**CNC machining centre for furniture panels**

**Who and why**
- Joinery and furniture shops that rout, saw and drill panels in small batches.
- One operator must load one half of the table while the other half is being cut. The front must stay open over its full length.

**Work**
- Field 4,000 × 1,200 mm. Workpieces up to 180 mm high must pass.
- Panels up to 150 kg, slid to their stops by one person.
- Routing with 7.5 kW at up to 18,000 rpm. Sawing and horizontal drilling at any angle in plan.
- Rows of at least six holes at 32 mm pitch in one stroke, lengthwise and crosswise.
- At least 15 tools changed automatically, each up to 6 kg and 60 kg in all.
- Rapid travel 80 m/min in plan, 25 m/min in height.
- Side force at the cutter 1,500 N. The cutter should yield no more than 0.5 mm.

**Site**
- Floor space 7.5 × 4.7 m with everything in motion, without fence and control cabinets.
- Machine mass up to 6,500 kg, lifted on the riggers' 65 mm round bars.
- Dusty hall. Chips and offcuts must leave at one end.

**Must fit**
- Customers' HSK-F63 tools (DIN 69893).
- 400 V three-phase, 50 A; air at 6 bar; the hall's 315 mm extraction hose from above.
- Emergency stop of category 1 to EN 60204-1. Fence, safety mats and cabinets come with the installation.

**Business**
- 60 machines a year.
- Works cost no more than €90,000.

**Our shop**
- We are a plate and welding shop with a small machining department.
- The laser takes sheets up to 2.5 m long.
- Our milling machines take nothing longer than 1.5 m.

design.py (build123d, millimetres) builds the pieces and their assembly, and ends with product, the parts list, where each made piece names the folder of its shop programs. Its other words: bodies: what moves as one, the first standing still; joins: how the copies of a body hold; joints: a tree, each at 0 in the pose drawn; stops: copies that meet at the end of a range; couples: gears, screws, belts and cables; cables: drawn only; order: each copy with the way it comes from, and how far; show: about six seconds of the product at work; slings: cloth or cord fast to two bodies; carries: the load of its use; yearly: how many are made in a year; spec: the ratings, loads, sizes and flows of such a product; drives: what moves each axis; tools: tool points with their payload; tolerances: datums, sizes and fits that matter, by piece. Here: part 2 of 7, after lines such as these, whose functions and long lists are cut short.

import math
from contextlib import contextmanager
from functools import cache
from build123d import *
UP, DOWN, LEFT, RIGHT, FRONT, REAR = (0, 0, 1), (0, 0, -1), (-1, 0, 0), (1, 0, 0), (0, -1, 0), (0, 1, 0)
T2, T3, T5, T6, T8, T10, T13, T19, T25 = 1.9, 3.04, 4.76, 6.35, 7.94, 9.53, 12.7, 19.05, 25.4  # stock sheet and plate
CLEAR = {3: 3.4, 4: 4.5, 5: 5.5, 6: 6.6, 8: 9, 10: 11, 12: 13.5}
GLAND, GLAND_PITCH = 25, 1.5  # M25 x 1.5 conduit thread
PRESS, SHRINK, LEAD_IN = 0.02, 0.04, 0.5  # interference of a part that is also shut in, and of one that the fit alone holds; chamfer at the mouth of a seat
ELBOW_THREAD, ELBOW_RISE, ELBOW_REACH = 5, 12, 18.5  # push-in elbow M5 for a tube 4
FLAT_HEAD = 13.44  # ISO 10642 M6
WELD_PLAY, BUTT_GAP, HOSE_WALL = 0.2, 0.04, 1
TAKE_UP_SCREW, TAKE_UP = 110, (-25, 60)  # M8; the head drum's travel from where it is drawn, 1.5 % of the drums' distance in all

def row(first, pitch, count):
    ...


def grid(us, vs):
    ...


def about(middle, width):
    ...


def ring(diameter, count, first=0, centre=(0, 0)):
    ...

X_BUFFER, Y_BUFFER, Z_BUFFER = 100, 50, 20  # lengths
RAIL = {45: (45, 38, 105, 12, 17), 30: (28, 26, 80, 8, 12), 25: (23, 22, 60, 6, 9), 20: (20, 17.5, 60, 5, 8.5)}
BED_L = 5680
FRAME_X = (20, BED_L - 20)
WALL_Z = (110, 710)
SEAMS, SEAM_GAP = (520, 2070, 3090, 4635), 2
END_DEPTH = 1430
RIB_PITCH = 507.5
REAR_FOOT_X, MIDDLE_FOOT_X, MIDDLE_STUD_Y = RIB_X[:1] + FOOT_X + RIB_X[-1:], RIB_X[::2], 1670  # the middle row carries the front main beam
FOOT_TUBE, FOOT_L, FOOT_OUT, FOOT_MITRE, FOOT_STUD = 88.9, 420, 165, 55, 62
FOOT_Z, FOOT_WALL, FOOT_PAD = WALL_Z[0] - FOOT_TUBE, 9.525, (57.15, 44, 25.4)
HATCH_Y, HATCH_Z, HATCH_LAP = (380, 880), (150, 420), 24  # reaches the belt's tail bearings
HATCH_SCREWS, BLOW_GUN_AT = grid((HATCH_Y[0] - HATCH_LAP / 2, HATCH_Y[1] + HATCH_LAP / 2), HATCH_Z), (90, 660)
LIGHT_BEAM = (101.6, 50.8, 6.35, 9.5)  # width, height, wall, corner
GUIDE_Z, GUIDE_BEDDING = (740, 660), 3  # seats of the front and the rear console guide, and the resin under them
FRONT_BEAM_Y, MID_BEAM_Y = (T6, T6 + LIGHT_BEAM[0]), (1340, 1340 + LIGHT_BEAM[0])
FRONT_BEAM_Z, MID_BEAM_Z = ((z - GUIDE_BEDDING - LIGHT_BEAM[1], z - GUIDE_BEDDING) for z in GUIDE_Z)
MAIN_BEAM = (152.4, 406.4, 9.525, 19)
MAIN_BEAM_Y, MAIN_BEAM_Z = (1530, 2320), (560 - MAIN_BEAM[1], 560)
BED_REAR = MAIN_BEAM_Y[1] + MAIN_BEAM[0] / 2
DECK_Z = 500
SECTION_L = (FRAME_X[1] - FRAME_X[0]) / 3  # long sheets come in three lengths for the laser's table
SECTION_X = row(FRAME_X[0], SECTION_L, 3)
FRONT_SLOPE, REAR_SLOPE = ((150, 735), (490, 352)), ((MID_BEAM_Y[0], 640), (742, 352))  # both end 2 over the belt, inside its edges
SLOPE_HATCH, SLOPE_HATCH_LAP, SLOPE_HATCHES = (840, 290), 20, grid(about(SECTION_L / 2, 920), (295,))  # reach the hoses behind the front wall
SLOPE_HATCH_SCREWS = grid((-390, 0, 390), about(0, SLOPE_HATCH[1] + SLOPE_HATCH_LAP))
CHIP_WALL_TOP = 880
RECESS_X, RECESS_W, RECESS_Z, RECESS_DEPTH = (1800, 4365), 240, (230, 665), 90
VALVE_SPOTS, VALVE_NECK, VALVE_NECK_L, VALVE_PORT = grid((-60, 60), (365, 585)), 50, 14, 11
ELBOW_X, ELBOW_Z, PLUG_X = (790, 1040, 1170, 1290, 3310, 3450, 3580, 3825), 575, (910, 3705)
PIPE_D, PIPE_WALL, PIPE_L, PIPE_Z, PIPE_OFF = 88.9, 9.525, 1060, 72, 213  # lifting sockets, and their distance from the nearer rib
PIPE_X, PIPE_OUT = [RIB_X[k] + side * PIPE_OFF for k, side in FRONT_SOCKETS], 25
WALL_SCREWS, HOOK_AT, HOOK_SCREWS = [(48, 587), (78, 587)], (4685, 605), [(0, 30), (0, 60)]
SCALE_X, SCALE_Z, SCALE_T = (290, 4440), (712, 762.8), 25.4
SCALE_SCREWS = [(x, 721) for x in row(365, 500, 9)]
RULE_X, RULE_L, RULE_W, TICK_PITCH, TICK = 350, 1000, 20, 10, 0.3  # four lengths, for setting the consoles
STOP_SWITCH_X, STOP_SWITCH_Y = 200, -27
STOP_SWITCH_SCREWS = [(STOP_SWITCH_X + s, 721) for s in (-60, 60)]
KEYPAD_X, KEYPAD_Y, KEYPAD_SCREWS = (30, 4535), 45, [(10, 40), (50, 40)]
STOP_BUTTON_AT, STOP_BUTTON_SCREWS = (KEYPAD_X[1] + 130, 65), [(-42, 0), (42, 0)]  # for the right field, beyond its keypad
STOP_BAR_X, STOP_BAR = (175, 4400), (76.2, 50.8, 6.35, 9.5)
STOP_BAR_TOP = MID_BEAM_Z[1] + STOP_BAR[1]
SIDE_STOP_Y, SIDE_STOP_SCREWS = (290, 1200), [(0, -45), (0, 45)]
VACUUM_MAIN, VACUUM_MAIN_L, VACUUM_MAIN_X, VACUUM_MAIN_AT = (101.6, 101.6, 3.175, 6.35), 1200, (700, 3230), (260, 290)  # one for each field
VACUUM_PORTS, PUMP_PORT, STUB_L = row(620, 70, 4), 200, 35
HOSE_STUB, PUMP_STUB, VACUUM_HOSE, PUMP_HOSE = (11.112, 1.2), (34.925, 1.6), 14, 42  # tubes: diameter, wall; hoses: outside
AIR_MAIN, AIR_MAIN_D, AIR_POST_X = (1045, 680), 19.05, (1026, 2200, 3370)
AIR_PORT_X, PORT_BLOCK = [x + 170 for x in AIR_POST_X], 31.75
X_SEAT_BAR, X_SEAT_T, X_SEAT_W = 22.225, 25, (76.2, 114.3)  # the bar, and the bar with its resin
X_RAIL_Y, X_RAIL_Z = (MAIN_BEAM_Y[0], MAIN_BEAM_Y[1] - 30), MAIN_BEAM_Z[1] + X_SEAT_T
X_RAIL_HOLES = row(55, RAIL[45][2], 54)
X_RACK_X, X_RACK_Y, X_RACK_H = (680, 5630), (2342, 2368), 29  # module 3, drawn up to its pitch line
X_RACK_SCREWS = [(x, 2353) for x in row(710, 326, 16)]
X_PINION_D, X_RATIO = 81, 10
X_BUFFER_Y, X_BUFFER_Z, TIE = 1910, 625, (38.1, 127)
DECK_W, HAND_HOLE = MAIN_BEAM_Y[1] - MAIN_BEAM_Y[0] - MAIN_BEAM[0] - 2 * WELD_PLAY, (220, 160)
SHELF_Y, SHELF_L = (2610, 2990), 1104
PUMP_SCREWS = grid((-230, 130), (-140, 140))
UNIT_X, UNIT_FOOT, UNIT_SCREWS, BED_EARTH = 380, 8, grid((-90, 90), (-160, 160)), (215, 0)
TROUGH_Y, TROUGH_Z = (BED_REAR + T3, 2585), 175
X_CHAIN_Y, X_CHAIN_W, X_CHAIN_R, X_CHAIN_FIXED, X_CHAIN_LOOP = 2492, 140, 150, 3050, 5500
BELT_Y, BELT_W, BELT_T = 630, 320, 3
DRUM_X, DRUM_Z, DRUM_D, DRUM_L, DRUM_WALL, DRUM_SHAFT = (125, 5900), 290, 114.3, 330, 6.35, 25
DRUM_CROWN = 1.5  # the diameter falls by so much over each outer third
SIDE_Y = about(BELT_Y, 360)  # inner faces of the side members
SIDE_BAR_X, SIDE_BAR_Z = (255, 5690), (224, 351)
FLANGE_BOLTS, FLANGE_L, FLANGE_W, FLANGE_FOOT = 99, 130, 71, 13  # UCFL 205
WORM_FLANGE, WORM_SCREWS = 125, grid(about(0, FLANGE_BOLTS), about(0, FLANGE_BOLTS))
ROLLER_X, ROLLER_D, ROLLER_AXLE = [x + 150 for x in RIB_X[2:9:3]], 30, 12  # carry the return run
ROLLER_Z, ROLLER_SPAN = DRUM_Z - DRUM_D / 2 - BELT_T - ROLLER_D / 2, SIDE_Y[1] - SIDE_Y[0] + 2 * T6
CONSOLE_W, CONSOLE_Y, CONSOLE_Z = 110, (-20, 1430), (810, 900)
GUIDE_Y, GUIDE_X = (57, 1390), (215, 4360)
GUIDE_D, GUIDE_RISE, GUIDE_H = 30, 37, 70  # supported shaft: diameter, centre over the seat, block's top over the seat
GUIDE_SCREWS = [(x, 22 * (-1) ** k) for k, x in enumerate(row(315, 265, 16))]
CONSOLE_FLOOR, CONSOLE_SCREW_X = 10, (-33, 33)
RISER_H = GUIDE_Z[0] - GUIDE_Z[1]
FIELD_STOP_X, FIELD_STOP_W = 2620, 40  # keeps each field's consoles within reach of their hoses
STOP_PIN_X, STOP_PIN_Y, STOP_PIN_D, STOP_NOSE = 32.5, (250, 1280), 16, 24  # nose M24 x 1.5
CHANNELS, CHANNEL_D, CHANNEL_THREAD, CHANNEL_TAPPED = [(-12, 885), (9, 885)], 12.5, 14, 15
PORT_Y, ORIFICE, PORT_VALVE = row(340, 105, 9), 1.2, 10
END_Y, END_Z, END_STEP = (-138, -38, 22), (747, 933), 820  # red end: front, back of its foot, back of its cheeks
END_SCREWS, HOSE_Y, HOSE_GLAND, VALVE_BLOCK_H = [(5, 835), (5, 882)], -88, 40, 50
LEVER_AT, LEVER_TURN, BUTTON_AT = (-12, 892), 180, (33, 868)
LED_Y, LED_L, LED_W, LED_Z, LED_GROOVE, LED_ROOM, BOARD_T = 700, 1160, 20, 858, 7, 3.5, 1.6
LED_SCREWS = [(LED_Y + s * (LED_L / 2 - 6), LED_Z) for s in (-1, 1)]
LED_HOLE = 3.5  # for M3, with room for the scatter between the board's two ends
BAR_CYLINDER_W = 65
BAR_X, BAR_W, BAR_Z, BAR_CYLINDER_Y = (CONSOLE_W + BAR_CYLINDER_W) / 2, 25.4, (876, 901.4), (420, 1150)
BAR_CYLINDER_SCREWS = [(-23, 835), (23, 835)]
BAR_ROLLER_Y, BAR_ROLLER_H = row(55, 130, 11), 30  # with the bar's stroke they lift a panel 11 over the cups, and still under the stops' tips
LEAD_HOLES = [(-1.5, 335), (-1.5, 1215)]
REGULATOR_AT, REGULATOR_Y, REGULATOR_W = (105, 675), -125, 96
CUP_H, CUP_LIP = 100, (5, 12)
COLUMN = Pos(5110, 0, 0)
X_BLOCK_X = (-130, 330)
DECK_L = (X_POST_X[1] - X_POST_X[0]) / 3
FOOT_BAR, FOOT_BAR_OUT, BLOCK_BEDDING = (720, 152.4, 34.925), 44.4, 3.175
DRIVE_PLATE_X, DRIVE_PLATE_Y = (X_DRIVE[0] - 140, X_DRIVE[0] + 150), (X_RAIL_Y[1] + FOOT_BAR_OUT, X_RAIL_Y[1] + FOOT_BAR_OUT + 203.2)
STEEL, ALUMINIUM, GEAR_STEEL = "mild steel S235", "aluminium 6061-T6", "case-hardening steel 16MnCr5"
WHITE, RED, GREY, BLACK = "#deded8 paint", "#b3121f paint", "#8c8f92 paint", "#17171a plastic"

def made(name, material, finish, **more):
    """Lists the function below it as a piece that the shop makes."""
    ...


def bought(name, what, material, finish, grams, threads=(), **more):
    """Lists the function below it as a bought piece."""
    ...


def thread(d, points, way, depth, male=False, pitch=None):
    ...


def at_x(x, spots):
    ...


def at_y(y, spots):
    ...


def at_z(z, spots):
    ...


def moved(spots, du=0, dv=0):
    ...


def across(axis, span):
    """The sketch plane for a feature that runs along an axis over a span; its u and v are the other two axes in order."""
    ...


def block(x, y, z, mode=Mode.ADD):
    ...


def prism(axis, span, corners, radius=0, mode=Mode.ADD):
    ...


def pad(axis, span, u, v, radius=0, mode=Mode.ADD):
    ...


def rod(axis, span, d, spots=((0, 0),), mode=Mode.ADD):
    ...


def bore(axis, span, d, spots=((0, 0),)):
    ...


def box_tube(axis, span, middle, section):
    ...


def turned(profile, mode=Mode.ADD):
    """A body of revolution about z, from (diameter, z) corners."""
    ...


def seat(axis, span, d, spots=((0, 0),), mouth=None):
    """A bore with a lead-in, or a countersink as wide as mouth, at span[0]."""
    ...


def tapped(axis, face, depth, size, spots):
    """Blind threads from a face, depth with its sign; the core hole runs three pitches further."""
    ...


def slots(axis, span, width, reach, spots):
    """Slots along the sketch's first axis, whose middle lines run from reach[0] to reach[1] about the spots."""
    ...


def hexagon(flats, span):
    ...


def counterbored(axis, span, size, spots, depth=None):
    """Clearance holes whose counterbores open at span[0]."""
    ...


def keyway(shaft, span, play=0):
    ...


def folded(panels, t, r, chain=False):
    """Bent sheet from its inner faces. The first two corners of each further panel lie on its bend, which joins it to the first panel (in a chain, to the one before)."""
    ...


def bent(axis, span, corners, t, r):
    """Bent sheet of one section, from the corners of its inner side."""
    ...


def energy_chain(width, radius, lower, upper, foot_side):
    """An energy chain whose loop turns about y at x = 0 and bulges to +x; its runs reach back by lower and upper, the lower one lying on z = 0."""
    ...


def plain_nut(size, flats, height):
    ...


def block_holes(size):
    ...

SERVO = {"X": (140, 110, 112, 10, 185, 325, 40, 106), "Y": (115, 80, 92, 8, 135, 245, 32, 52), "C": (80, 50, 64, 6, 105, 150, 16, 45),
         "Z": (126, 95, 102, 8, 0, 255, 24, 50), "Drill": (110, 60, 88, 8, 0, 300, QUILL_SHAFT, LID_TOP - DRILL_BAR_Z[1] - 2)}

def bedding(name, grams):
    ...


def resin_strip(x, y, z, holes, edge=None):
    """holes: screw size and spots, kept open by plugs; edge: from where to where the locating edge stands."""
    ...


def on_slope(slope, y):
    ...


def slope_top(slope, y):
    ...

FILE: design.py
@made("Cross rib", STEEL, WHITE)
def make_cross_rib():
    near, far = (about(y, MAIN_BEAM[0] + 2 * WELD_PLAY) for y in MAIN_BEAM_Y)
    pocket, bottom, seat = (SIDE_Y[0] - T6 - WELD_PLAY, SIDE_Y[1] + T6 + WELD_PLAY), WALL_Z[0], MAIN_BEAM_Z[0]
    with BuildPart() as part:
        prism("x", about(0, T10), [
            (T6, bottom), (BED_REAR, bottom), (BED_REAR, seat), (far[0], seat), (far[0], DECK_Z), (near[1], DECK_Z), (near[1], seat), (near[0], seat),
            (near[0], MID_BEAM_Z[0]), (MID_BEAM_Y[0], MID_BEAM_Z[0]), REAR_SLOPE[0], (pocket[1], on_slope(REAR_SLOPE, pocket[1])),
            (pocket[1], SIDE_BAR_Z[0]), (SIDE_Y[1] - 6, SIDE_BAR_Z[0]), (SIDE_Y[1] - 6, 205), (SIDE_Y[0] + 6, 205), (SIDE_Y[0] + 6, SIDE_BAR_Z[0]), (pocket[0], SIDE_BAR_Z[0]),
            (pocket[0], on_slope(FRONT_SLOPE, pocket[0])), FRONT_SLOPE[0], (FRONT_BEAM_Y[1], FRONT_SLOPE[0][1]), (FRONT_BEAM_Y[1], FRONT_BEAM_Z[0]),
            (60, FRONT_BEAM_Z[0]), (60, 674), (125, 674), (125, 200), (T6, 200)])  # the bay behind the front wall takes the hoses
        pad("x", about(0, T10), *(about(v, VACUUM_MAIN[0] + WELD_PLAY) for v in VACUUM_MAIN_AT), VACUUM_MAIN[3], Mode.SUBTRACT)
        bore("x", about(0, T10), 110, [(1180, 290)])
        pad("x", about(0, T10), (1780, 2070), (240, 400), 60, Mode.SUBTRACT)
    return part.part


@made("Vacuum main", STEEL, WHITE)
def make_vacuum_main():
    half = VACUUM_MAIN[0] / 2
    with BuildPart() as part:
        box_tube("x", (0, VACUUM_MAIN_L), (0, 0), VACUUM_MAIN)
        bore("y", (-half, 0), round(HOSE_STUB[0] + 0.1, 1), grid(VACUUM_PORTS, (0,)))
        bore("z", (-half, 0), round(PUMP_STUB[0] + 0.1, 1), [(PUMP_PORT, 0)])
    return part.part


def stub(d, wall):
    with BuildPart() as part:
        rod("z", (-VACUUM_MAIN[2], STUB_L), d)
        bore("z", (-VACUUM_MAIN[2], STUB_L), d - 2 * wall)
    return part.part


@made("Hose stub", STEEL, WHITE)
def make_hose_stub():
    return stub(*HOSE_STUB)


@made("Pump stub", STEEL, WHITE)
def make_pump_stub():
    return stub(*PUMP_STUB)


@made("Vacuum main cap", STEEL, WHITE)
def make_vacuum_main_cap():
    with BuildPart() as part:
        pad("x", (0, T3), about(0, VACUUM_MAIN[0] - 2), about(0, VACUUM_MAIN[1] - 2), VACUUM_MAIN[3] - 1)
    return part.part


@made("Main beam", STEEL, WHITE)
def make_main_beam():
    with BuildPart() as part:
        box_tube("x", FRAME_X, (0, 0), MAIN_BEAM)
    return part.part


@made("Front beam", STEEL, WHITE)
def make_front_beam():
    top = FRONT_BEAM_Z[1]
    with BuildPart() as part:
        box_tube("x", FRAME_X, (sum(FRONT_BEAM_Y) / 2, sum(FRONT_BEAM_Z) / 2), LIGHT_BEAM)
        bore("z", (top - T6, top), 6, moved(GUIDE_SCREWS, 0, GUIDE_Y[0]) + [p for x in KEYPAD_X for p in moved(KEYPAD_SCREWS, x, KEYPAD_Y)] + moved(STOP_BUTTON_SCREWS, *STOP_BUTTON_AT))
        bore("y", (T6, 2 * T6), 6, SCALE_SCREWS + STOP_SWITCH_SCREWS)
    return part.part


@made("Middle beam", STEEL, WHITE)
def make_middle_beam():
    with BuildPart() as part:
        box_tube("x", (T6, BED_L - T6), (sum(MID_BEAM_Y) / 2, sum(MID_BEAM_Z) / 2), LIGHT_BEAM)
        bore("z", (MID_BEAM_Z[1] - T6, MID_BEAM_Z[1]), 6, moved(GUIDE_SCREWS, 0, GUIDE_Y[1]))
    return part.part


X_SEAT_HOLES = ([(RAIL[45][3], grid(X_RAIL_HOLES, (0,)))],
                [(RAIL[45][3], grid(X_RAIL_HOLES, (X_RAIL_Y[1] - MAIN_BEAM_Y[1],))), (8, moved(X_RACK_SCREWS, 0, -MAIN_BEAM_Y[1]))])


def x_seat(k):
    with BuildPart() as part:
        block(FRAME_X, about(0, X_SEAT_W[k]), (0, X_SEAT_BAR))
        for size, spots in X_SEAT_HOLES[k]:
            bore("z", (0, X_SEAT_BAR), size, spots)
    return part.part


@made("Rail seat", STEEL, WHITE)
def make_rail_seat():
    return x_seat(0)


@made("Rail and rack seat", STEEL, WHITE)
def make_rail_and_rack_seat():
    return x_seat(1)


@bedding("Rail bedding", 2900)
def make_rail_bedding():  # the front rail is the master, and lies against the edge
    return resin_strip(FRAME_X, about(0, X_SEAT_W[0]), (X_SEAT_BAR, X_SEAT_T), X_SEAT_HOLES[0], (-X_SEAT_W[0] / 2, -RAIL[45][0] / 2))


@bedding("Rail and rack bedding", 3500)
def make_rail_and_rack_bedding():
    return resin_strip(FRAME_X, about(0, X_SEAT_W[1]), (X_SEAT_BAR, X_SEAT_T), X_SEAT_HOLES[1])


@bedding("Guide bedding", 1800)
def make_guide_bedding():  # both are cast level with the X rails
    return resin_strip(GUIDE_X, about(0, 70), (-GUIDE_BEDDING, 0), [(6, GUIDE_SCREWS)])


@made("Deck plate", STEEL, WHITE)
def make_deck_plate():  # its hand holes reach the middle feet
    with BuildPart() as part:
        block((0, DECK_L), about(0, DECK_W), (0, T8))
        for x in row(DECK_L / 8, DECK_L / 4, 4):
            pad("z", (0, T8), about(x, HAND_HOLE[0]), about(MIDDLE_STUD_Y + 70 - sum(MAIN_BEAM_Y) / 2, HAND_HOLE[1]), 50, Mode.SUBTRACT)
    return part.part


@made("Buffer post", STEEL, WHITE)
def make_buffer_post():  # a bulkhead between the main beams, which bears the buffer's 45 kN
    half = (MAIN_BEAM_Y[1] - MAIN_BEAM_Y[0] - MAIN_BEAM[0]) / 2 - BUTT_GAP
    side = [(half, 400), (half, MAIN_BEAM_Z[1]), (X_BUFFER, X_BUFFER_Z + X_BUFFER / 2 + 5)]
    with BuildPart() as part:
        prism("x", (0, T25), side + [(-y, z) for y, z in side[::-1]])
        bore("x", (0, T25), 12, [(X_BUFFER_Y - sum(MAIN_BEAM_Y) / 2, X_BUFFER_Z)])
    return part.part


def front_plate(k):
    span = (SEAMS[k] + SEAM_GAP / 2, SEAMS[k + 1] - SEAM_GAP / 2)
    within = lambda xs: [x for x in xs if span[0] < x < span[1]]
    with BuildPart() as part:
        block(span, (0, T6), WALL_Z)
        for x in within(RECESS_X):
            pad("y", (0, T6), about(x, RECESS_W), RECESS_Z, 5, Mode.SUBTRACT)
            bore("y", (0, T6), GLAND, grid(within(ELBOW_X + PLUG_X), (ELBOW_Z,)))
            bore("y", (0, T6), PIPE_D + 2 * WELD_PLAY, grid(within(PIPE_X), (PIPE_Z,)))
    return part.part


@made("Left front plate", STEEL, WHITE)
def make_left_front_plate():
    return front_plate(0)


@made("Middle front plate", STEEL, WHITE)
def make_middle_front_plate():
    return front_plate(1)


@made("Right front plate", STEEL, WHITE)
def make_right_front_plate():
    return front_plate(2)


@made("Left end wall", STEEL, WHITE)
def make_left_end_wall():
    with BuildPart() as part:
        bent("z", WALL_Z, [(SEAMS[0] - SEAM_GAP / 2, T6), (T6, T6), (T6, END_DEPTH)], T6, 8)
        pad("x", (0, T6), HATCH_Y, HATCH_Z, 30, Mode.SUBTRACT)
        bore("x", (0, T6), 6, HATCH_SCREWS)
        bore("x", (0, T6), GLAND, [BLOW_GUN_AT])
        bore("y", (0, T6), 6, WALL_SCREWS)
    return part.part


@made("Hatch cover", STEEL, WHITE)
def make_hatch_cover():
    with BuildPart() as part:
        pad("x", (-T2, 0), *[(low - HATCH_LAP, high + HATCH_LAP) for low, high in (HATCH_Y, HATCH_Z)], 12)
        bore("x", (-T2, 0), CLEAR[6], HATCH_SCREWS)
    return part.part


@made("Right end wall", STEEL, WHITE)
def make_right_end_wall():
    with BuildPart() as part:
        bent("z", WALL_Z, [(SEAMS[-1] + SEAM_GAP / 2, T6), (BED_L - T6, T6), (BED_L - T6, END_DEPTH)], T6, 8)
        pad("x", (BED_L - T6, BED_L), about(BELT_Y, 430), (190, 440), 10, Mode.SUBTRACT)  # the chip belt leaves here
        bore("x", (BED_L - T6, BED_L), GLAND, [BLOW_GUN_AT])
        bore("y", (0, T6), 6, moved(HOOK_SCREWS, *HOOK_AT))
    return part.part


@made("Hose hook", STEEL, WHITE)
def make_hose_hook():
    with BuildPart() as part:
        bent("x", about(0, 50), [(-T3, 75), (-T3, 0), (-48, 0), (-48, 16)], T3, 3)
        bore("y", (-T3, 0), CLEAR[6], HOOK_SCREWS)
    return part.part


@made("Valve recess", STEEL, WHITE)
def make_valve_recess():
    (x0, x1), (z0, z1), back, gap = about(0, RECESS_W), RECESS_Z, T6 + RECESS_DEPTH, 0.3
    walls = [[(x, back, z0 + gap), (x, back, z1 - gap), (x, T6, z1 - gap), (x, T6, z0 + gap)] for x in (x0, x1)]
    walls += [[(x0 + gap, back, z), (x1 - gap, back, z), (x1 - gap, T6, z), (x0 + gap, T6, z)] for z in (z0, z1)]
    with BuildPart() as part:
        folded([at_y(back, [(x0, z0), (x1, z0), (x1, z1), (x0, z1)]), *walls], T5, 5)
        bore("y", (back, back + T5), VALVE_NECK + 0.5, VALVE_SPOTS)
    return part.part


@bought("Vacuum valve", "vacuum shut-off valve with filter cap, 24 V 8 W, neck M50 x 1.5 with two push-in ports 14", "PA6", BLACK, 900,
        thread(VALVE_NECK, [(0, 0, 0)], UP, VALVE_NECK_L, True, GLAND_PITCH))
def make_vacuum_valve():  # one for each console; its ports are turned upright before the nut is tightened
    with BuildPart() as part:
        turned([(0, -VALVE_NECK_L), (VALVE_NECK, -VALVE_NECK_L), (VALVE_NECK, 0), (70, 0), (70, 35), (100, 35), (100, 62), (88, 76), (40, 82), (40, 88), (0, 88)])
        bore("z", (-VALVE_NECK_L, 20), VACUUM_HOSE, [(0, -VALVE_PORT), (0, VALVE_PORT)])
    return part.part


@bought("Valve nut", "lock nut M50 x 1.5", "brass", "nickel", 55, thread(VALVE_NECK, [(0, 0, 6)], UP, 6, False, GLAND_PITCH))
def make_valve_nut():
    return plain_nut(VALVE_NECK, 60, 6)


def slope_sheet(slope, hatches=()):
    (y0, z0), (y1, z1) = slope
    with BuildPart() as part:
        block((0, SECTION_L), (0, math.hypot(y1 - y0, z1 - z0)), (0, T3))
        for x, y in hatches:
            pad("z", (0, T3), about(x, SLOPE_HATCH[0]), about(y, SLOPE_HATCH[1]), 30, Mode.SUBTRACT)
            bore("z", (0, T3), 5, moved(SLOPE_HATCH_SCREWS, x, y))
    return part.part


@made("Front slope", STEEL, WHITE)
def make_front_slope():
    return slope_sheet(FRONT_SLOPE, SLOPE_HATCHES)


@made("Slope cover", STEEL, WHITE)
def make_slope_cover():
    with BuildPart() as part:
        pad("z", (0, T2), *[about(0, size + 2 * SLOPE_HATCH_LAP) for size in SLOPE_HATCH], 12)
        bore("z", (0, T2), CLEAR[5], SLOPE_HATCH_SCREWS)
    return part.part


@made("Rear slope", STEEL, WHITE)
def make_rear_slope():
    return slope_sheet(REAR_SLOPE)


@made("Chip wall", STEEL, WHITE)
def make_chip_wall():
    with BuildPart() as part:
        bent("x", (0, SECTION_L), [(T3, MID_BEAM_Z[0] + 5), (T3, CHIP_WALL_TOP - T3), (28, CHIP_WALL_TOP - T3)], T3, 3)
    return part.part


@made("Foot", STEEL, WHITE)
def make_foot():
    run = FOOT_TUBE * math.tan(math.radians(FOOT_MITRE))
    with BuildPart() as part:
        box_tube("y", (0, FOOT_L), (0, FOOT_TUBE / 2), (FOOT_TUBE, FOOT_TUBE, FOOT_WALL, 14))
        prism("x", about(0, FOOT_TUBE), [(0, 0), (run, FOOT_TUBE), (0, FOOT_TUBE)], mode=Mode.SUBTRACT)
        bore("z", (0, FOOT_WALL), 22, [(0, FOOT_STUD)])
    return part.part


@made("Foot pad", STEEL, WHITE)
def make_foot_pad():
    with BuildPart() as part:
        block(about(0, FOOT_PAD[0]), about(0, FOOT_PAD[1]), (0, FOOT_PAD[2]))
        bore("z", (0, FOOT_PAD[2]), 20)
    return part.part


@bought("Levelling foot", "levelling foot M20 x 80, base 80, 2000 kg", "steel", "zinc steel", 600, thread(20, [(0, 0, 80)], UP, 66, True))
def make_levelling_foot():
    with BuildPart() as part:
        turned([(0, 0), (80, 0), (80, 7), (34, 14), (20, 14), (20, 80), (0, 80)])
        block(about(0, 12), about(0, 12), (80, 90))
    return part.part


@made("Lifting socket", STEEL, WHITE)
def make_lifting_socket():  # takes a lifting bar 65, from its mouth; it passes through two webs
    with BuildPart() as part:
        rod("y", (0, PIPE_L), PIPE_D)
        bore("y", (0, PIPE_L), PIPE_D - 2 * PIPE_WALL)
    return part.part


@made("Socket web", STEEL, WHITE)
def make_socket_web():  # from rib to rib, about the socket
    inset, bottom, top, keel = T10 / 2 + BUTT_GAP, WALL_Z[0], MAIN_BEAM_Z[0], PIPE_Z - PIPE_D / 2 - T13
    left, right = PIPE_OFF - RIB_PITCH + inset, PIPE_OFF - inset
    with BuildPart() as part:
        prism("y", about(0, T13), [(left, top), (left, bottom), (-120, bottom), (-30, keel), (30, keel), (120, bottom), (right, bottom), (right, top)])
        bore("y", about(0, T13), PIPE_D + 2 * WELD_PLAY, [(0, PIPE_Z)])
    return part.part


@made("Outrigger", STEEL, WHITE)
def make_outrigger():
    with BuildPart() as part:
        box_tube("y", (2000, SHELF_Y[1]), (0, FOOT_TUBE / 2), (FOOT_TUBE, FOOT_TUBE, FOOT_WALL, 14))
    return part.part


@made("Pump shelf", STEEL, WHITE)
def make_pump_shelf():
    with BuildPart() as part:
        pad("z", (0, T10), about(0, SHELF_L), about(0, SHELF_Y[1] - SHELF_Y[0]), 10)
        bore("z", (0, T10), 8, PUMP_SCREWS + moved(UNIT_SCREWS, UNIT_X))
        bore("z", (0, T10), 6, [BED_EARTH])
    return part.part


@bought("Vacuum pump", "rotary vane vacuum pump 100 m3/h, 400 V 2 kW, on rubber mounts, with thermal protector, filter and check valve", "cast iron", GREY, 98000)
def make_vacuum_pump():
    with BuildPart() as part:
        for y in (-140, 140):
            block((-260, 160), about(y, 44), (0, 12))
        block((-180, 80), (-140, 140), (4, 40))
        pad("x", (-180, 180), (-115, 115), (40, 330), 30)
        rod("x", (-500, -180), 200, [(0, 180)])
        block((-400, -280), (-55, 55), (270, 330))
        rod("z", (330, 400), 110, [(60, 0)])
        bore("z", (0, 12), CLEAR[8], PUMP_SCREWS)
    return part.part


def shelf_unit(height):
    block(about(0, 230), about(0, 350), (0, UNIT_FOOT))
    pad("z", (UNIT_FOOT, height), about(0, 260), about(0, 280), 12)
    bore("z", (0, UNIT_FOOT), CLEAR[8], UNIT_SCREWS)


@bought("Spindle cooler", "water cooler 1.5 kW with tank and pump, 400 V", "steel", GREY, 42000)
def make_spindle_cooler():
    with BuildPart() as part:
        shelf_unit(430)
        for z in row(200, 30, 7):
            block((-95, 95), (134, 140), (z, z + 14), Mode.SUBTRACT)
    return part.part


@bought("Connector box", "mains inlet 3 x 400 V 50 A with earth bar, keyed heavy-duty plugs for the cabinet's cables and 24 V, air inlet G1/2 with filter, safety dump valve and manifold", "steel", GREY, 16000)
def make_connector_box():
    with BuildPart() as part:
        shelf_unit(380)
        for x in (-52, 0, 52):
            block(about(x, 44), (140, 172), (190, 320))
    return part.part


X_CHAIN_SCREWS = [(X_CHAIN_FIXED + 7, X_CHAIN_Y + s) for s in (-30, 30)]


@made("Chain trough", STEEL, WHITE)
def make_chain_trough():
    with BuildPart() as part:
        bent("x", (0, SECTION_L), [(TROUGH_Y[0], TROUGH_Z + 70), (TROUGH_Y[0], TROUGH_Z), (TROUGH_Y[1], TROUGH_Z), (TROUGH_Y[1], TROUGH_Z + 70)], T3, 3)
        bore("z", (TROUGH_Z - T3, TROUGH_Z), CLEAR[6], moved(X_CHAIN_SCREWS, -SECTION_X[1]))
    return part.part


X_CHAIN_UPPER = X_CHAIN_LOOP - COLUMN.position.X - DRIVE_PLATE_X[0] - 30


@bought("X energy chain", "energy chain 60 x 140, radius 150", "PA6", BLACK, 3200)
def make_x_energy_chain():
    with BuildPart() as part:
        energy_chain(X_CHAIN_W, X_CHAIN_R, X_CHAIN_LOOP - X_CHAIN_FIXED, X_CHAIN_UPPER, 1)
    return part.part


X_RACK_SET = "rack and pinion set, module 3, 27 teeth, hardened and ground, rack 4950 long"


@bought("X rack", X_RACK_SET, "steel", "ground steel", 28900)
def make_x_rack():
    with BuildPart() as part:
        block(X_RACK_X, X_RACK_Y, (0, X_RACK_H))
        counterbored("z", (X_RACK_H, 0), 8, X_RACK_SCREWS)
    return part.part


def rack_pinion(d, shaft, height):  # drawn up to its pitch circle
    with BuildPart() as part:
        turned([(shaft - SHRINK, 0), (d - 0.2, 0), (d - 0.2, height), (shaft - SHRINK, height)])
        keyway(shaft, (0, height))
    return part.part


@bought("X pinion", X_RACK_SET, "steel", "ground steel", 850)
def make_x_pinion():
    return rack_pinion(X_PINION_D, SERVO["X"][6], 27)


@made("Scale strip", ALUMINIUM, "#3a3d30 paint")
def make_scale_strip():
    with BuildPart() as part:
        block(SCALE_X, (T6 - SCALE_T, T6), SCALE_Z)
        seat("y", (T6 - SCALE_T, T6), CLEAR[6], SCALE_SCREWS, FLAT_HEAD)
    return part.part


@made("Rule", STEEL, "blackened steel")
def make_rule():
    with BuildPart() as part:
        block((0, RULE_L), (0, RULE_W), (0, T2))
        with BuildSketch(Plane.XY.offset(T2)):
            for k, x in enumerate(row(TICK_PITCH / 2, TICK_PITCH, RULE_L // TICK_PITCH)):
                with Locations((x, 2)):
                    Rectangle(TICK, 16 if k % 10 == 0 else 11 if k % 5 == 0 else 7, align=(Align.CENTER, Align.MIN))
        extrude(amount=-TICK, mode=Mode.SUBTRACT)
    return part.part


@bought("Stop switch", "emergency stop switch with a latching mushroom head, 2 NC, 24 V", "zinc", RED, 600)
def make_stop_switch():
    y, axis = (STOP_SWITCH_Y, T6), [(-12, sum(SCALE_Z) / 2)]
    with BuildPart() as part:
        pad("y", y, about(STOP_SWITCH_X, 154), SCALE_Z, 6)
        rod("x", (STOP_SWITCH_X - 98, STOP_SWITCH_X - 77), 22, axis)
        rod("x", (STOP_SWITCH_X - 110, STOP_SWITCH_X - 98), 30, axis)
        bore("y", y, CLEAR[6], STOP_SWITCH_SCREWS)
    return part.part


@bought("Stop button", "emergency stop button in an enclosure, latching mushroom head 40, 2 NC, 24 V", "ABS", RED, 200)
def make_stop_button():
    with BuildPart() as part:
        pad("z", (0, 5), about(0, 100), about(0, 30), 5)
        pad("z", (0, 52), about(0, 66), about(0, 66), 6)
        turned([(0, 52), (28, 52), (28, 70), (40, 70), (40, 79), (30, 84), (0, 84)])
        bore("z", (0, 5), CLEAR[6], STOP_BUTTON_SCREWS)
    return part.part


KEYPAD = "keypad station, 8 keys, 24 V"
KEYPAD_FACE = Plane((0, -20, 102), x_dir=RIGHT, z_dir=(0, -4, 3))


@bought("Keypad case", KEYPAD, "ABS", GREY, 500)
def make_keypad_case():
    with BuildPart() as part:
        prism("x", about(0, 140), [(-41, 0), (52, 0), (52, 6), (25, 6), (25, 130), (1, 130), (-41, 74)])
        bore("z", (0, 6), CLEAR[6], KEYPAD_SCREWS)
    return part.part


@bought("Keypad panel", KEYPAD, "ABS", "#46548f plastic", 90)
def make_keypad_panel():
    with BuildPart(KEYPAD_FACE) as part:
        Box(136, 66, 2, align=(Align.CENTER, Align.CENTER, Align.MIN))
        with GridLocations(32, 30, 4, 2):
            Cylinder(9, 6, align=(Align.CENTER, Align.CENTER, Align.MIN))
    return part.part


@bought("Hose elbow", "conduit elbow M25 x 1.5 for hose 38", "PA6", BLACK, 70, thread(GLAND, [(0, 0, 0)], UP, 12, True, GLAND_PITCH))
def make_hose_elbow():
    with BuildPart() as part:
        turned([(0, -12), (GLAND, -12), (GLAND, 0), (52, 0), (52, 10), (44, 10), (44, 58), (30, 68), (0, 68)])
        rod("y", (-50, 0), 42, [(0, 42)])
        rod("y", (-72, -45), 50, [(0, 42)])
        bore("y", (-72, 0), 38.5, [(0, 42)])
        bore("z", (-12, 42), 21)
    return part.part


@bought("Blanking plug", "blanking plug M25 x 1.5", "PA6", "#a9abad plastic", 12, thread(GLAND, [(0, 0, 0)], UP, 10, True, GLAND_PITCH))
def make_blanking_plug():
    with BuildPart() as part:
        turned([(0, -10), (GLAND, -10), (GLAND, 0), (42, 0), (42, 8), (34, 14), (0, 14)])
    return part.part


STOP_BAR_FRONT = 215


@made("Stop bar", STEEL, WHITE)
def make_stop_bar():
    foot = [(y, slope_top(FRONT_SLOPE, y)) for y in (100, STOP_BAR_FRONT + 20)]  # mitred to the front slope
    with BuildPart() as part:
        box_tube("y", (150, MID_BEAM_Y[1] - 4), (0, STOP_BAR_TOP - STOP_BAR[1] / 2), STOP_BAR)
        prism("x", about(0, STOP_BAR[0]), [*foot, (100, foot[1][1])], mode=Mode.SUBTRACT)
        bore("z", (STOP_BAR_TOP - T6, STOP_BAR_TOP), 6, [p for y in SIDE_STOP_Y for p in moved(SIDE_STOP_SCREWS, 0, y)])
    return part.part


SIDE_STOP = "side stop with air cylinder 32 x 125, spring return, pin 20, end switch"


@bought("Side stop", SIDE_STOP, "aluminium", "anodised aluminium", 1500)
def make_side_stop():
    with BuildPart() as part:
        pad("z", (0, 10), about(0, 64), about(0, 116), 5)
        pad("z", (10, 172), about(0, 54), about(0, 54), 10)
        pad("z", (172, 188), about(0, 64), about(0, 64), 5)
        bore("z", (15, 188), 20.1)
        bore("z", (0, 10), CLEAR[6], SIDE_STOP_SCREWS)
    return part.part


@bought("Side stop pin", SIDE_STOP, "steel", "ground steel", 430)
def make_side_stop_pin():
    with BuildPart() as part:
        turned([(0, 15), (20, 15), (20, 192), (16, 194), (0, 194)])
    return part.part


@made("Air main", "stainless steel 304", "bright steel")
def make_air_main():  # the stop bars close its ends
    span = (STOP_BAR_X[0] + STOP_BAR[0] / 2, STOP_BAR_X[1] - STOP_BAR[0] / 2)
    with BuildPart() as part:
        rod("x", span, AIR_MAIN_D)
        bore("x", span, AIR_MAIN_D - 4)
        bore("y", (-AIR_MAIN_D / 2, 0), 4.2, grid(AIR_PORT_X, (0,)))
    return part.part


@made("Port block", "stainless steel 304", "bright steel")
def make_port_block():  # welded round the main at both ends; the elbow's gasket seals on its flat face
    with BuildPart() as part:
        block(about(0, 25), about(0, PORT_BLOCK), about(0, PORT_BLOCK))
        bore("x", about(0, 25), AIR_MAIN_D + 2 * WELD_PLAY)
        bore("y", (-PORT_BLOCK / 2, 0), ELBOW_THREAD)
    return part.part


AIR_VALVE_Z = AIR_MAIN[1] - 48

@made("Pipe post", STEEL, WHITE)
def make_pipe_post():
    y0, y1 = about(AIR_MAIN[0], 50)
    with BuildPart() as part:
        prism("x", (0, T13), [(y0, slope_top(REAR_SLOPE, y0)), (y1, slope_top(REAR_SLOPE, y1)), (y1, AIR_MAIN[1] - 2), (y0, AIR_MAIN[1] - 2)])
        bore("x", (0, T13), AIR_MAIN_D, [AIR_MAIN])
        bore("x", (0, T13), 12, [(AIR_MAIN[0], AIR_VALVE_Z)])
    return part.part


@bought("Stop valve", "3/2 solenoid valve with push-in ports and bus plug, 24 V 4 W, stud M12", "aluminium", "#34353a paint", 550, thread(12, [(0, 0, 0)], UP, 12, True))
def make_stop_valve():  # the middle one fills and vents the air main, the others lift the side stops
    with BuildPart() as part:
        rod("z", (-12, 0), 12)
        pad("z", (0, 70), about(0, 50), about(0, 50), 5)
        rod("z", (70, 115), 40)
    return part.part


# ======================================================================================== chip conveyor
@made("Conveyor side", STEEL, WHITE)
def make_conveyor_side():
    with BuildPart() as part:
        block(SIDE_BAR_X, (0, T6), SIDE_BAR_Z)
    return part.part


SLIDER_L = (SIDE_BAR_X[1] - SIDE_BAR_X[0]) / 3


@made("Slider bed", STEEL, WHITE)
def make_slider_bed():
    with BuildPart() as part:
        block((0, SLIDER_L), SIDE_Y, (-T3, 0))
    return part.part


@made("Tail plate", STEEL, WHITE)
def make_tail_plate():
    with BuildPart() as part:
        block((-95, SIDE_BAR_X[0] - DRUM_X[0]), (0, T10), (-66, 61))
        pad("y", (0, T10), about(0, 44), (-90, 18), 8, Mode.SUBTRACT)
        with BuildSketch(across("y", (0, T10))):  # the bearings slide in these to track the belt
            with GridLocations(FLANGE_BOLTS, 1, 2, 1):
                SlotOverall(29, CLEAR[12])
        extrude(amount=T10, mode=Mode.SUBTRACT)
    return part.part


@made("Head plate", STEEL, WHITE)
def make_head_plate():  # the bearing or the motor slides in its slots to tension the belt
    end, bolts = TAKE_UP[1] + FLANGE_BOLTS / 2 + 22, (TAKE_UP[0] - FLANGE_BOLTS / 2, TAKE_UP[1] + FLANGE_BOLTS / 2)
    with BuildPart() as part:
        block((SIDE_BAR_X[1] - DRUM_X[1], end), (0, T10), about(0, 142))
        slots("y", (0, T10), 32, (TAKE_UP[0], end), [(0, 0)])
        slots("y", (0, T10), CLEAR[12], bolts, grid((0,), about(0, FLANGE_BOLTS)))
    return part.part


DRUM_PROFILE = [(DRUM_D - DRUM_CROWN, -DRUM_L / 2), (DRUM_D, -DRUM_L / 6), (DRUM_D, DRUM_L / 6), (DRUM_D - DRUM_CROWN, DRUM_L / 2)]


@made("Drum tube", STEEL, "zinc steel")
def make_drum_tube():
    with BuildPart() as part:
        turned(DRUM_PROFILE + [(DRUM_D - 2 * DRUM_WALL, z) for z in (DRUM_L / 2, -DRUM_L / 2)])
    return part.part


@made("Roller lug", STEEL, WHITE)
def make_roller_lug():
    with BuildPart() as part:
        pad("y", about(0, T6), about(0, 40), (-16, 50), 5)
        bore("y", about(0, T6), CLEAR[8])
    return part.part


RETURN_ROLLER = "conveyor roller 30 x 350 on sealed ball bearings, axle 12 tapped M8"


@bought("Roller axle", RETURN_ROLLER, "steel", "bright steel", 320, thread(8, [(0, 0, ROLLER_SPAN / 2)], UP, 15) + thread(8, [(0, 0, -ROLLER_SPAN / 2)], DOWN, 15))
def make_roller_axle():
    with BuildPart() as part:
        rod("z", about(0, ROLLER_SPAN), ROLLER_AXLE)
        for s in (-1, 1):
            bore("z", (s * ROLLER_SPAN / 2, s * (ROLLER_SPAN / 2 - 15)), 8)
    return part.part


@bought("Return roller", RETURN_ROLLER, "steel", "zinc steel", 450)
def make_return_roller():
    with BuildPart() as part:
        rod("z", about(0, 350), ROLLER_D)
        bore("z", about(0, 350), ROLLER_AXLE + 0.1)
    return part.part


@made("Drum disc", STEEL, "zinc steel")
def make_drum_disc():
    with BuildPart() as part:
        rod("z", about(0, T6), DRUM_D - 2 * DRUM_WALL - 0.1)
        bore("z", about(0, T6), 28.7)
    return part.part


DRUM_BAR, DRUM_SHOULDER = 28.575, 186


@made("Drum shaft", STEEL, "bright steel")
def make_drum_shaft():
    with BuildPart() as part:
        turned([(0, -226), (DRUM_SHAFT - 2, -226), (DRUM_SHAFT, -225), (DRUM_SHAFT, -DRUM_SHOULDER), (DRUM_BAR, -DRUM_SHOULDER),
                (DRUM_BAR, DRUM_SHOULDER), (DRUM_SHAFT, DRUM_SHOULDER), (DRUM_SHAFT, 261), (DRUM_SHAFT - 2, 262), (0, 262)])
    return part.part


FLANGE_BEARING = "flange bearing unit UCFL 205, bore 25, with set screws"


@bought("Bearing flange", FLANGE_BEARING, "cast iron", "#2f4f6f paint", 500)
def make_bearing_flange():
    with BuildPart() as part:
        prism("z", (0, FLANGE_FOOT), grid((-FLANGE_L / 2,), (13, -13)) + grid((-8, 8), (-FLANGE_W / 2,)) + grid((FLANGE_L / 2,), (-13, 13)) + grid((8, -8), (FLANGE_W / 2,)), 8)
        rod("z", (0, 27), 64)
        bore("z", (0, 27), 34.1)
        bore("z", (0, FLANGE_FOOT), CLEAR[12], grid(about(0, FLANGE_BOLTS), (0,)))
    return part.part


@bought("Bearing insert", FLANGE_BEARING, "bearing steel", "bright steel", 115)
def make_bearing_insert():
    with BuildPart() as part:
        turned([(DRUM_SHAFT, 2), (34, 2), (34, 36), (DRUM_SHAFT, 36)])
    return part.part


WORM_MOTOR = "worm gear motor 400 V 0.37 kW, 35 rpm, 60 Nm, hollow shaft 25 with a keyless clamping bush"


@bought("Belt motor", WORM_MOTOR, "aluminium", GREY, 10500)
def make_belt_motor():
    with BuildPart() as part:
        pad("z", (0, FLANGE_FOOT), about(0, WORM_FLANGE), about(0, WORM_FLANGE), 10)
        rod("z", (FLANGE_FOOT, 76), 100)
        block((-30, 30), (30, 85), (14, 76))
        rod("y", (85, 290), 125, [(0, 68)])
        bore("z", (0, 76), 40.1)
        bore("z", (0, FLANGE_FOOT), CLEAR[12], WORM_SCREWS)
    return part.part


@bought("Belt motor shaft", WORM_MOTOR, "steel", "bright steel", 450)
def make_belt_motor_shaft():
    with BuildPart() as part:
        turned([(DRUM_SHAFT, 1), (40, 1), (40, 76), (DRUM_SHAFT, 76)])
    return part.part


@bought("Chip belt", "conveyor belt 320 x 3, spliced in place", "rubber", "#23282b plastic", 13000)
def make_chip_belt():
    with BuildPart() as part:
        with BuildSketch(across("y", about(0, BELT_W))):
            SlotCenterToCenter(DRUM_X[1] - DRUM_X[0], DRUM_D + 2 * BELT_T)
            SlotCenterToCenter(DRUM_X[1] - DRUM_X[0], DRUM_D, mode=Mode.SUBTRACT)
        extrude(amount=BELT_W)
    return part.part


# ======================================================================================== consoles
GUIDE = "supported guide rail 30, hardened, with carriages that have a spring-applied, air-released brake, and a clamp-on stop"


@bought("Console guide", GUIDE, "bearing steel", "ground steel", 31000)
def make_console_guide():
    with BuildPart() as part:
        prism("x", GUIDE_X, [(-30, 0), (30, 0), (30, 6), (12, 6), (5, 26), (-5, 26), (-12, 6), (-30, 6)])
        rod("x", GUIDE_X, GUIDE_D, [(0, GUIDE_RISE)])
        bore("z", (0, 6), CLEAR[6], GUIDE_SCREWS)
    return part.part


@bought("Console block", GUIDE, "steel", "zinc steel", 2200, thread(8, at_z(GUIDE_H, grid(CONSOLE_SCREW_X, (0,))), UP, 15))
def make_console_block():
    with BuildPart() as part:
        block(about(0, CONSOLE_W), (-35, 35), (20, GUIDE_H))
        bore("x", about(0, CONSOLE_W), GUIDE_D + 0.06, [(0, GUIDE_RISE)])
        block(about(0, CONSOLE_W), (-9, 9), (20, GUIDE_RISE), Mode.SUBTRACT)
        bore("z", (GUIDE_H - 15, GUIDE_H), 8, grid(CONSOLE_SCREW_X, (0,)))
    return part.part


@bought("Field stop", GUIDE, "steel", "zinc steel", 400)
def make_field_stop():
    x = about(0, FIELD_STOP_W)
    with BuildPart() as part:
        block(x, (-26, 26), (20, GUIDE_RISE + 24))
        bore("x", x, GUIDE_D, [(0, GUIDE_RISE)])
        block(x, (-9, 9), (20, GUIDE_RISE), Mode.SUBTRACT)
    return part.part


@made("Console riser", ALUMINIUM, "anodised aluminium")
def make_console_riser():
    with BuildPart() as part:
        block(about(0, 101.6), about(0, 63.5), (0, RISER_H))
        bore("z", (0, RISER_H), CLEAR[8], grid(CONSOLE_SCREW_X, (0,)))
    return part.part


CONSOLE_WALL = 6
CONSOLE_ROOMS, LEAD_ROOM_TOP = ((-42, -24), (-18, 15), (20, 45)), 872  # the middle one is lower and carries the lines
CONSOLE_ROOM_Z = (CONSOLE_Z[0] + CONSOLE_FLOOR, CONSOLE_Z[1] - CONSOLE_WALL)


@made("Console", "aluminium 6063-T6", "anodised aluminium")
def make_console():
    left, right = about(0, CONSOLE_W)
    floor, roof = (CONSOLE_Z[0], CONSOLE_ROOM_Z[0]), (CONSOLE_ROOM_Z[1], CONSOLE_Z[1])
    with BuildPart() as part:
        pad("y", CONSOLE_Y, (left, right), CONSOLE_Z, 3)
        for room, top in zip(CONSOLE_ROOMS, (roof[0], LEAD_ROOM_TOP, roof[0])):
            pad("y", CONSOLE_Y, room, (floor[1], top), 2, Mode.SUBTRACT)
        bore("y", CONSOLE_Y, CHANNEL_D, CHANNELS)
        for end, inward in zip(CONSOLE_Y, (1, -1)):
            bore("y", (end, end + inward * CHANNEL_TAPPED), CHANNEL_THREAD, CHANNELS)
        for (x, z), d in zip(CHANNELS, (ORIFICE, PORT_VALVE)):
            bore("z", (z, roof[1]), d, grid((x,), PORT_Y))
        block((left, left + LED_GROOVE), CONSOLE_Y, about(LED_Z, LED_W + 0.6), Mode.SUBTRACT)
        bore("z", floor, CLEAR[8], grid(CONSOLE_SCREW_X, GUIDE_Y))
        bore("z", roof, 13.5, grid(CONSOLE_SCREW_X, GUIDE_Y))  # for the key
        bore("z", (floor[0], floor[1] + 2), STOP_NOSE, grid((STOP_PIN_X,), STOP_PIN_Y))
        bore("z", floor, GLAND, LEAD_HOLES)
        bore("z", roof, STOP_PIN_D + 0.5, grid((STOP_PIN_X,), STOP_PIN_Y))
        bore("x", (left, CONSOLE_ROOMS[0][0]), 5, END_SCREWS)
        bore("x", (CONSOLE_ROOMS[2][1], right), 5, END_SCREWS)
        bore("x", (left, CONSOLE_ROOMS[0][0]), 3, LED_SCREWS)
        bore("x", (CONSOLE_ROOMS[2][1], right), 6, [p for y in BAR_CYLINDER_Y for p in moved(BAR_CYLINDER_SCREWS, y)])
    return part.part


@made("Console cap", STEEL, "zinc steel")
def make_console_cap():
    with BuildPart() as part:
        pad("y", (0, T2), about(0, CONSOLE_W), CONSOLE_Z, 3)
        bore("y", (0, T2), CHANNEL_THREAD + 0.5, CHANNELS)
    return part.part


@bought("Channel plug", "screw plug DIN908 M14x1.5, steel, set with thread sealant", "steel", "zinc steel", 17, thread(CHANNEL_THREAD, [(0, 0, 0)], UP, 12, True, 1.5))
def make_channel_plug():
    with BuildPart() as part:
        turned([(0, -12), (CHANNEL_THREAD, -12), (CHANNEL_THREAD, 0), (19, 0), (19, 3), (0, 3)])
        prism("z", (-4, 3), ring(6.9, 6), mode=Mode.SUBTRACT)
    return part.part


BARB_L = 26


@bought("Hose barb", "hose barb fitting M14x1.5, hose 10 mm, straight, brass, set with thread sealant", "brass", "brass", 22, thread(CHANNEL_THREAD, [(0, 0, 0)], UP, 10, True, 1.5))
def make_hose_barb():
    with BuildPart() as part:
        turned([(0, -10), (CHANNEL_THREAD, -10), (CHANNEL_THREAD, 0), (10, 0), (10, 20), (11, 20), (9.5, BARB_L), (0, BARB_L)])
        hexagon(17, (0, 6))
        bore("z", (-10, BARB_L), 7.5)
    return part.part


@bought("Port valve", "vacuum flow valve M10, shuts when uncovered, set with thread sealant", "brass", "brass", 4, thread(PORT_VALVE, [(0, 0, 0)], UP, 9, True))
def make_port_valve():
    with BuildPart() as part:
        rod("z", (-9, 0), PORT_VALVE)
        prism("z", (-9, 0), ring(4.6, 6), mode=Mode.SUBTRACT)
    return part.part


@made("Console end", STEEL, RED)
def make_console_end():
    (z0, z1), (front, foot, _) = END_Z, END_Y
    with BuildPart() as part:
        bent("x", about(0, CONSOLE_W), [(foot, z0), (front, z0), (front, z1), (CONSOLE_Y[0], z1)], T2, 3)
        bore("y", (front - T2, front), 22.4, [LEVER_AT])
        bore("y", (front - T2, front), 12.2, [BUTTON_AT])
        bore("z", (z0 - T2, z0), HOSE_GLAND + 0.5, [(0, HOSE_Y)])
    return part.part


@made("Console cheek", STEEL, RED)
def make_console_cheek():
    (z0, z1), (front, foot, back) = (END_Z[0] - T2, END_Z[1] + T2), END_Y
    with BuildPart() as part:
        prism("x", (0, T2), [(front - T2, z0), (front - T2, z1), (CONSOLE_Y[0], z1), (back, CONSOLE_Z[1]), (back, END_STEP), (foot, END_STEP), (foot, z0)], 3 + T2)
        bore("x", (0, T2), CLEAR[5], END_SCREWS)
    return part.part


@bought("Console valves", "valve block with bus node and vacuum switch, five solenoid valves 24 V 1 W, inlet M40 x 1.5", "aluminium", "#34353a paint", 520,
        thread(HOSE_GLAND, [(0, 0, 0)], DOWN, 16, False, GLAND_PITCH))
def make_console_valves():  # cups, panel, front stop, rear stop, loading bar
    with BuildPart() as part:
        pad("z", (0, VALVE_BLOCK_H), about(0, 90), about(0, 60), 4)
        bore("z", (0, 16), HOSE_GLAND)
    return part.part


@bought("Hose gland", "conduit gland M40 x 1.5 for hose 38", "PA6", BLACK, 45, thread(HOSE_GLAND, [(0, 0, 0)], UP, 14, True, GLAND_PITCH))
def make_hose_gland():
    with BuildPart() as part:
        turned([(30, -14), (HOSE_GLAND, -14), (HOSE_GLAND, 0), (52, 0), (52, 10), (45, 10), (45, 34), (38.5, 34), (38.5, 6), (30, 6)])
    return part.part


@bought("Lever valve", "hand lever valve 3/2 for panels, neck M22 x 1.5; frees the console's brakes", "PA6", BLACK, 160, thread(22, [(0, 0, 0)], UP, 14, True, 1.5))
def make_lever_valve():
    with BuildPart() as part:
        turned([(0, -45), (18, -45), (18, -14), (22, -14), (22, 0), (34, 0), (34, 26), (28, 32), (0, 32)])
        prism("z", (16, 30), [(0, -11), (88, -7), (88, 7), (0, 11)], 4)
    return part.part


@bought("Panel nut", "panel nut M22 x 1.5", "brass", "nickel", 10, thread(22, [(0, 0, 5)], UP, 5, False, 1.5))
def make_panel_nut():
    return plain_nut(22, 27, 5)


@bought("Vacuum button", "snap-in push button 12, 24 V", "PA6", "#d9d4c8 plastic", 8)
def make_vacuum_button():
    with BuildPart() as part:
        turned([(10, -20), (12, -20), (12, -6), (13, -T2 - 0.05), (12.1, -T2 - 0.05), (12.1, 0), (20, 0), (20, 4), (14, 4), (14, 12), (0, 12), (0, 0), (10, 0)])
    return part.part


@made("LED board", "FR4", "green")
def make_led_board():
    with BuildPart() as part:
        block(about(0, LED_L), about(0, LED_W), (0, BOARD_T))
        bore("z", (0, BOARD_T), LED_HOLE, [(y - LED_Y, 0) for y, _ in LED_SCREWS])
    return part.part


@bought("LED spacer", "spacer 6 x 3.2, 3.5 long", "PA6", BLACK, 0.1)
def make_led_spacer():  # carries the cover under its screw
    with BuildPart() as part:
        rod("z", (0, LED_ROOM), 6)
        bore("z", (0, LED_ROOM), 3.2)
    return part.part


@made("LED cover", "PC", "clear")
def make_led_cover():
    w, top = LED_W / 2, LED_ROOM + 1.5
    with BuildPart() as part:
        prism("x", about(0, LED_L), [(-w, 0), (1.5 - w, 0), (1.5 - w, LED_ROOM), (w - 1.5, LED_ROOM), (w - 1.5, 0), (w, 0), (w, top), (-w, top)])
        bore("z", (0, top), CLEAR[3], [(y - LED_Y, 0) for y, _ in LED_SCREWS])
    return part.part


STOP_CYLINDER = "stop cylinder, air, 25 x 125, spring return, pin 16, nose M24 x 1.5, end switch"


@bought("Stop cylinder", STOP_CYLINDER, "aluminium", "anodised aluminium", 380, thread(STOP_NOSE, [(0, 0, 12)], UP, 12, True, GLAND_PITCH))
def make_stop_cylinder():
    with BuildPart() as part:
        turned([(0, -150), (34, -150), (34, 0), (STOP_NOSE, 0), (STOP_NOSE, 12), (STOP_PIN_D + 0.1, 12), (STOP_PIN_D + 0.1, -140), (0, -140)])
    return part.part


@bought("Stop pin", STOP_CYLINDER, "steel", "ground steel", 350)
def make_stop_pin():
    with BuildPart() as part:
        turned([(0, -140), (STOP_PIN_D, -140), (STOP_PIN_D, 88), (STOP_PIN_D - 3, 89.5), (0, 89.5)])
    return part.part


BAR_CYLINDER = "profile air cylinder 50 x 80, spring return of at most 150 N, with cross holes"


@bought("Bar cylinder", BAR_CYLINDER, "aluminium", "anodised aluminium", 1250)
def make_bar_cylinder():
    with BuildPart() as part:
        pad("z", (705, BAR_Z[0] - 6), about(0, BAR_CYLINDER_W), about(0, BAR_CYLINDER_W), 2)
        bore("z", (715, BAR_Z[0]), 20.1)
        bore("x", about(0, BAR_CYLINDER_W), CLEAR[6], BAR_CYLINDER_SCREWS)
    return part.part


@bought("Bar rod", BAR_CYLINDER, "steel", "chrome", 400, thread(6, [(0, 0, BAR_Z[0])], UP, 15))
def make_bar_rod():
    with BuildPart() as part:
        rod("z", (715, BAR_Z[0]), 20)
        bore("z", (BAR_Z[0] - 15, BAR_Z[0]), 6)
    return part.part


@made("Loading bar", ALUMINIUM, "anodised aluminium")
def make_loading_bar():
    with BuildPart() as part:
        block(about(0, BAR_W), (CONSOLE_Y[0] + 40, CONSOLE_Y[1] - 40), BAR_Z)
        seat("z", BAR_Z[::-1], CLEAR[6], grid((0,), BAR_CYLINDER_Y), FLAT_HEAD)
        tapped("z", BAR_Z[1], -14, 8, grid((0,), BAR_ROLLER_Y))
    return part.part


@bought("Ball roller", "ball transfer unit, ball 16, 30 high, 250 N, stud M8 x 12", "steel", "zinc steel", 75, thread(8, [(0, 0, 0)], UP, 12, True))
def make_ball_roller():
    with BuildPart() as part:
        turned([(0, -12), (8, -12), (8, 0), (21, 0), (21, BAR_ROLLER_H - 6), (0, BAR_ROLLER_H - 6)])
        hexagon(22, (0, 8))
        with Locations((0, 0, BAR_ROLLER_H - 8)):
            Sphere(8)
    return part.part


REGULATOR_EDGE = 150


@made("Regulator bracket", STEEL, WHITE)
def make_regulator_bracket():
    x = CONSOLE_W / 2 + T2 + T5
    with BuildPart() as part:
        folded([at_y(REGULATOR_Y, [(x, 625), (REGULATOR_EDGE, 625), (REGULATOR_EDGE, 760), (92, 912), (x, 912)]),
                at_x(x, [(REGULATOR_Y, END_STEP), (REGULATOR_Y, 897), (END_Y[2], 897), (END_Y[2], END_STEP)])], T5, 5)
        bore("x", (x - T5, x), CLEAR[5], END_SCREWS)
        bore("y", (REGULATOR_Y - T5, REGULATOR_Y), CLEAR[12], [REGULATOR_AT])
    return part.part


REGULATOR = "air pressure regulating valve 0.5 to 6 bar with a locking knob on its setting screw, neck M12 with both ports"  # sets the loading bar's lift


@bought("Regulator case", REGULATOR, "ABS", "#e6e6e2 plastic", 350, thread(12, [(0, 0, 0)], UP, 18, True) + thread(8, [(0, 0, 34)], UP, 20))
def make_regulator_case():
    with BuildPart() as part:
        rod("z", (-18, 0), 12)
        pad("z", (0, 34), about(0, REGULATOR_W), about(0, REGULATOR_W), 10)
        bore("z", (14, 34), 8)
    return part.part


@bought("Regulator knob", REGULATOR, "PA6", BLACK, 160, thread(8, [(0, 0, 34)], UP, 17, True))
def make_regulator_knob():
    with BuildPart() as part:
        turned([(0, 17), (8, 17), (8, 34), (84, 34), (84, 56), (70, 68), (34, 68), (30, 76), (0, 76)])
    return part.part


def vacuum_cup(width, length):
    """Its lips straddle the console. Along it a large cup holds 520 N: 0.8 bar on 13,000 mm2, and a friction of 0.5 on its rubber sole."""
    inside, rooms = CONSOLE_W + 0.4, ((6 - CONSOLE_W / 2, CHANNELS[0][0] + 8), about(CHANNELS[1][0], 16), (CHANNELS[1][0] + 12, CONSOLE_W / 2 - 6))
    with BuildPart() as part:
        pad("z", (-CUP_LIP[1], 30), about(0, inside + 2 * CUP_LIP[0]), about(0, length), 4)
        block(about(0, inside), about(0, length), (-CUP_LIP[1], 0), Mode.SUBTRACT)
        pad("z", (30, 72), about(0, width - 24), about(0, length - 30), 12)
        pad("z", (72, CUP_H), about(0, width), about(0, length), 14)
        pad("z", (CUP_H - 2, CUP_H), about(0, width - 16), about(0, length - 16), 8, Mode.SUBTRACT)  # inside the seal's lip
        for x in rooms:  # sealed; the middle one lies over the panel's ports, the left one over the orifices
            pad("z", (0, 1.5), x, about(0, length - 12), 3, Mode.SUBTRACT)
        bore("z", (0, 14), 4, grid((-30, 30), (30,)))  # a passage joins the outer rooms
        bore("x", (-30, 30), 3, [(30, 10)])
        bore("z", (0, CUP_H), 8, [(CHANNELS[1][0], 0)])
    return part.part


@bought("Large cup", "vacuum block 114 x 159 x 100, two circuits, with guide lips and a friction sole", "PA6", "#26272c plastic", 950)
def make_large_cup():
    return vacuum_cup(114, 159)


@bought("Small cup", "vacuum block 75 x 125 x 100, two circuits, with guide lips and a friction sole", "PA6", "#26272c plastic", 650)
def make_small_cup():
    return vacuum_cup(75, 125)


# ======================================================================================== column and arm
FOOT_BAR_SCREWS = [p for x in about(0, X_BLOCK_X[1] - X_BLOCK_X[0]) for p in moved(block_holes(45), x)]


@made("Foot bar", STEEL, WHITE)
def make_foot_bar():
    with BuildPart() as part:
        block(about(0, FOOT_BAR[0]), (-FOOT_BAR_OUT, FOOT_BAR[1] - FOOT_BAR_OUT), (0, FOOT_BAR[2]))
        counterbored("z", (FOOT_BAR[2], 0), 12, FOOT_BAR_SCREWS)
        bore("z", (0, FOOT_BAR[2]), 12, grid(about(0, X_BLOCK_X[1] - X_BLOCK_X[0]), (0,)))  # for jack screws, which level the arm until the resin has set
    return part.part
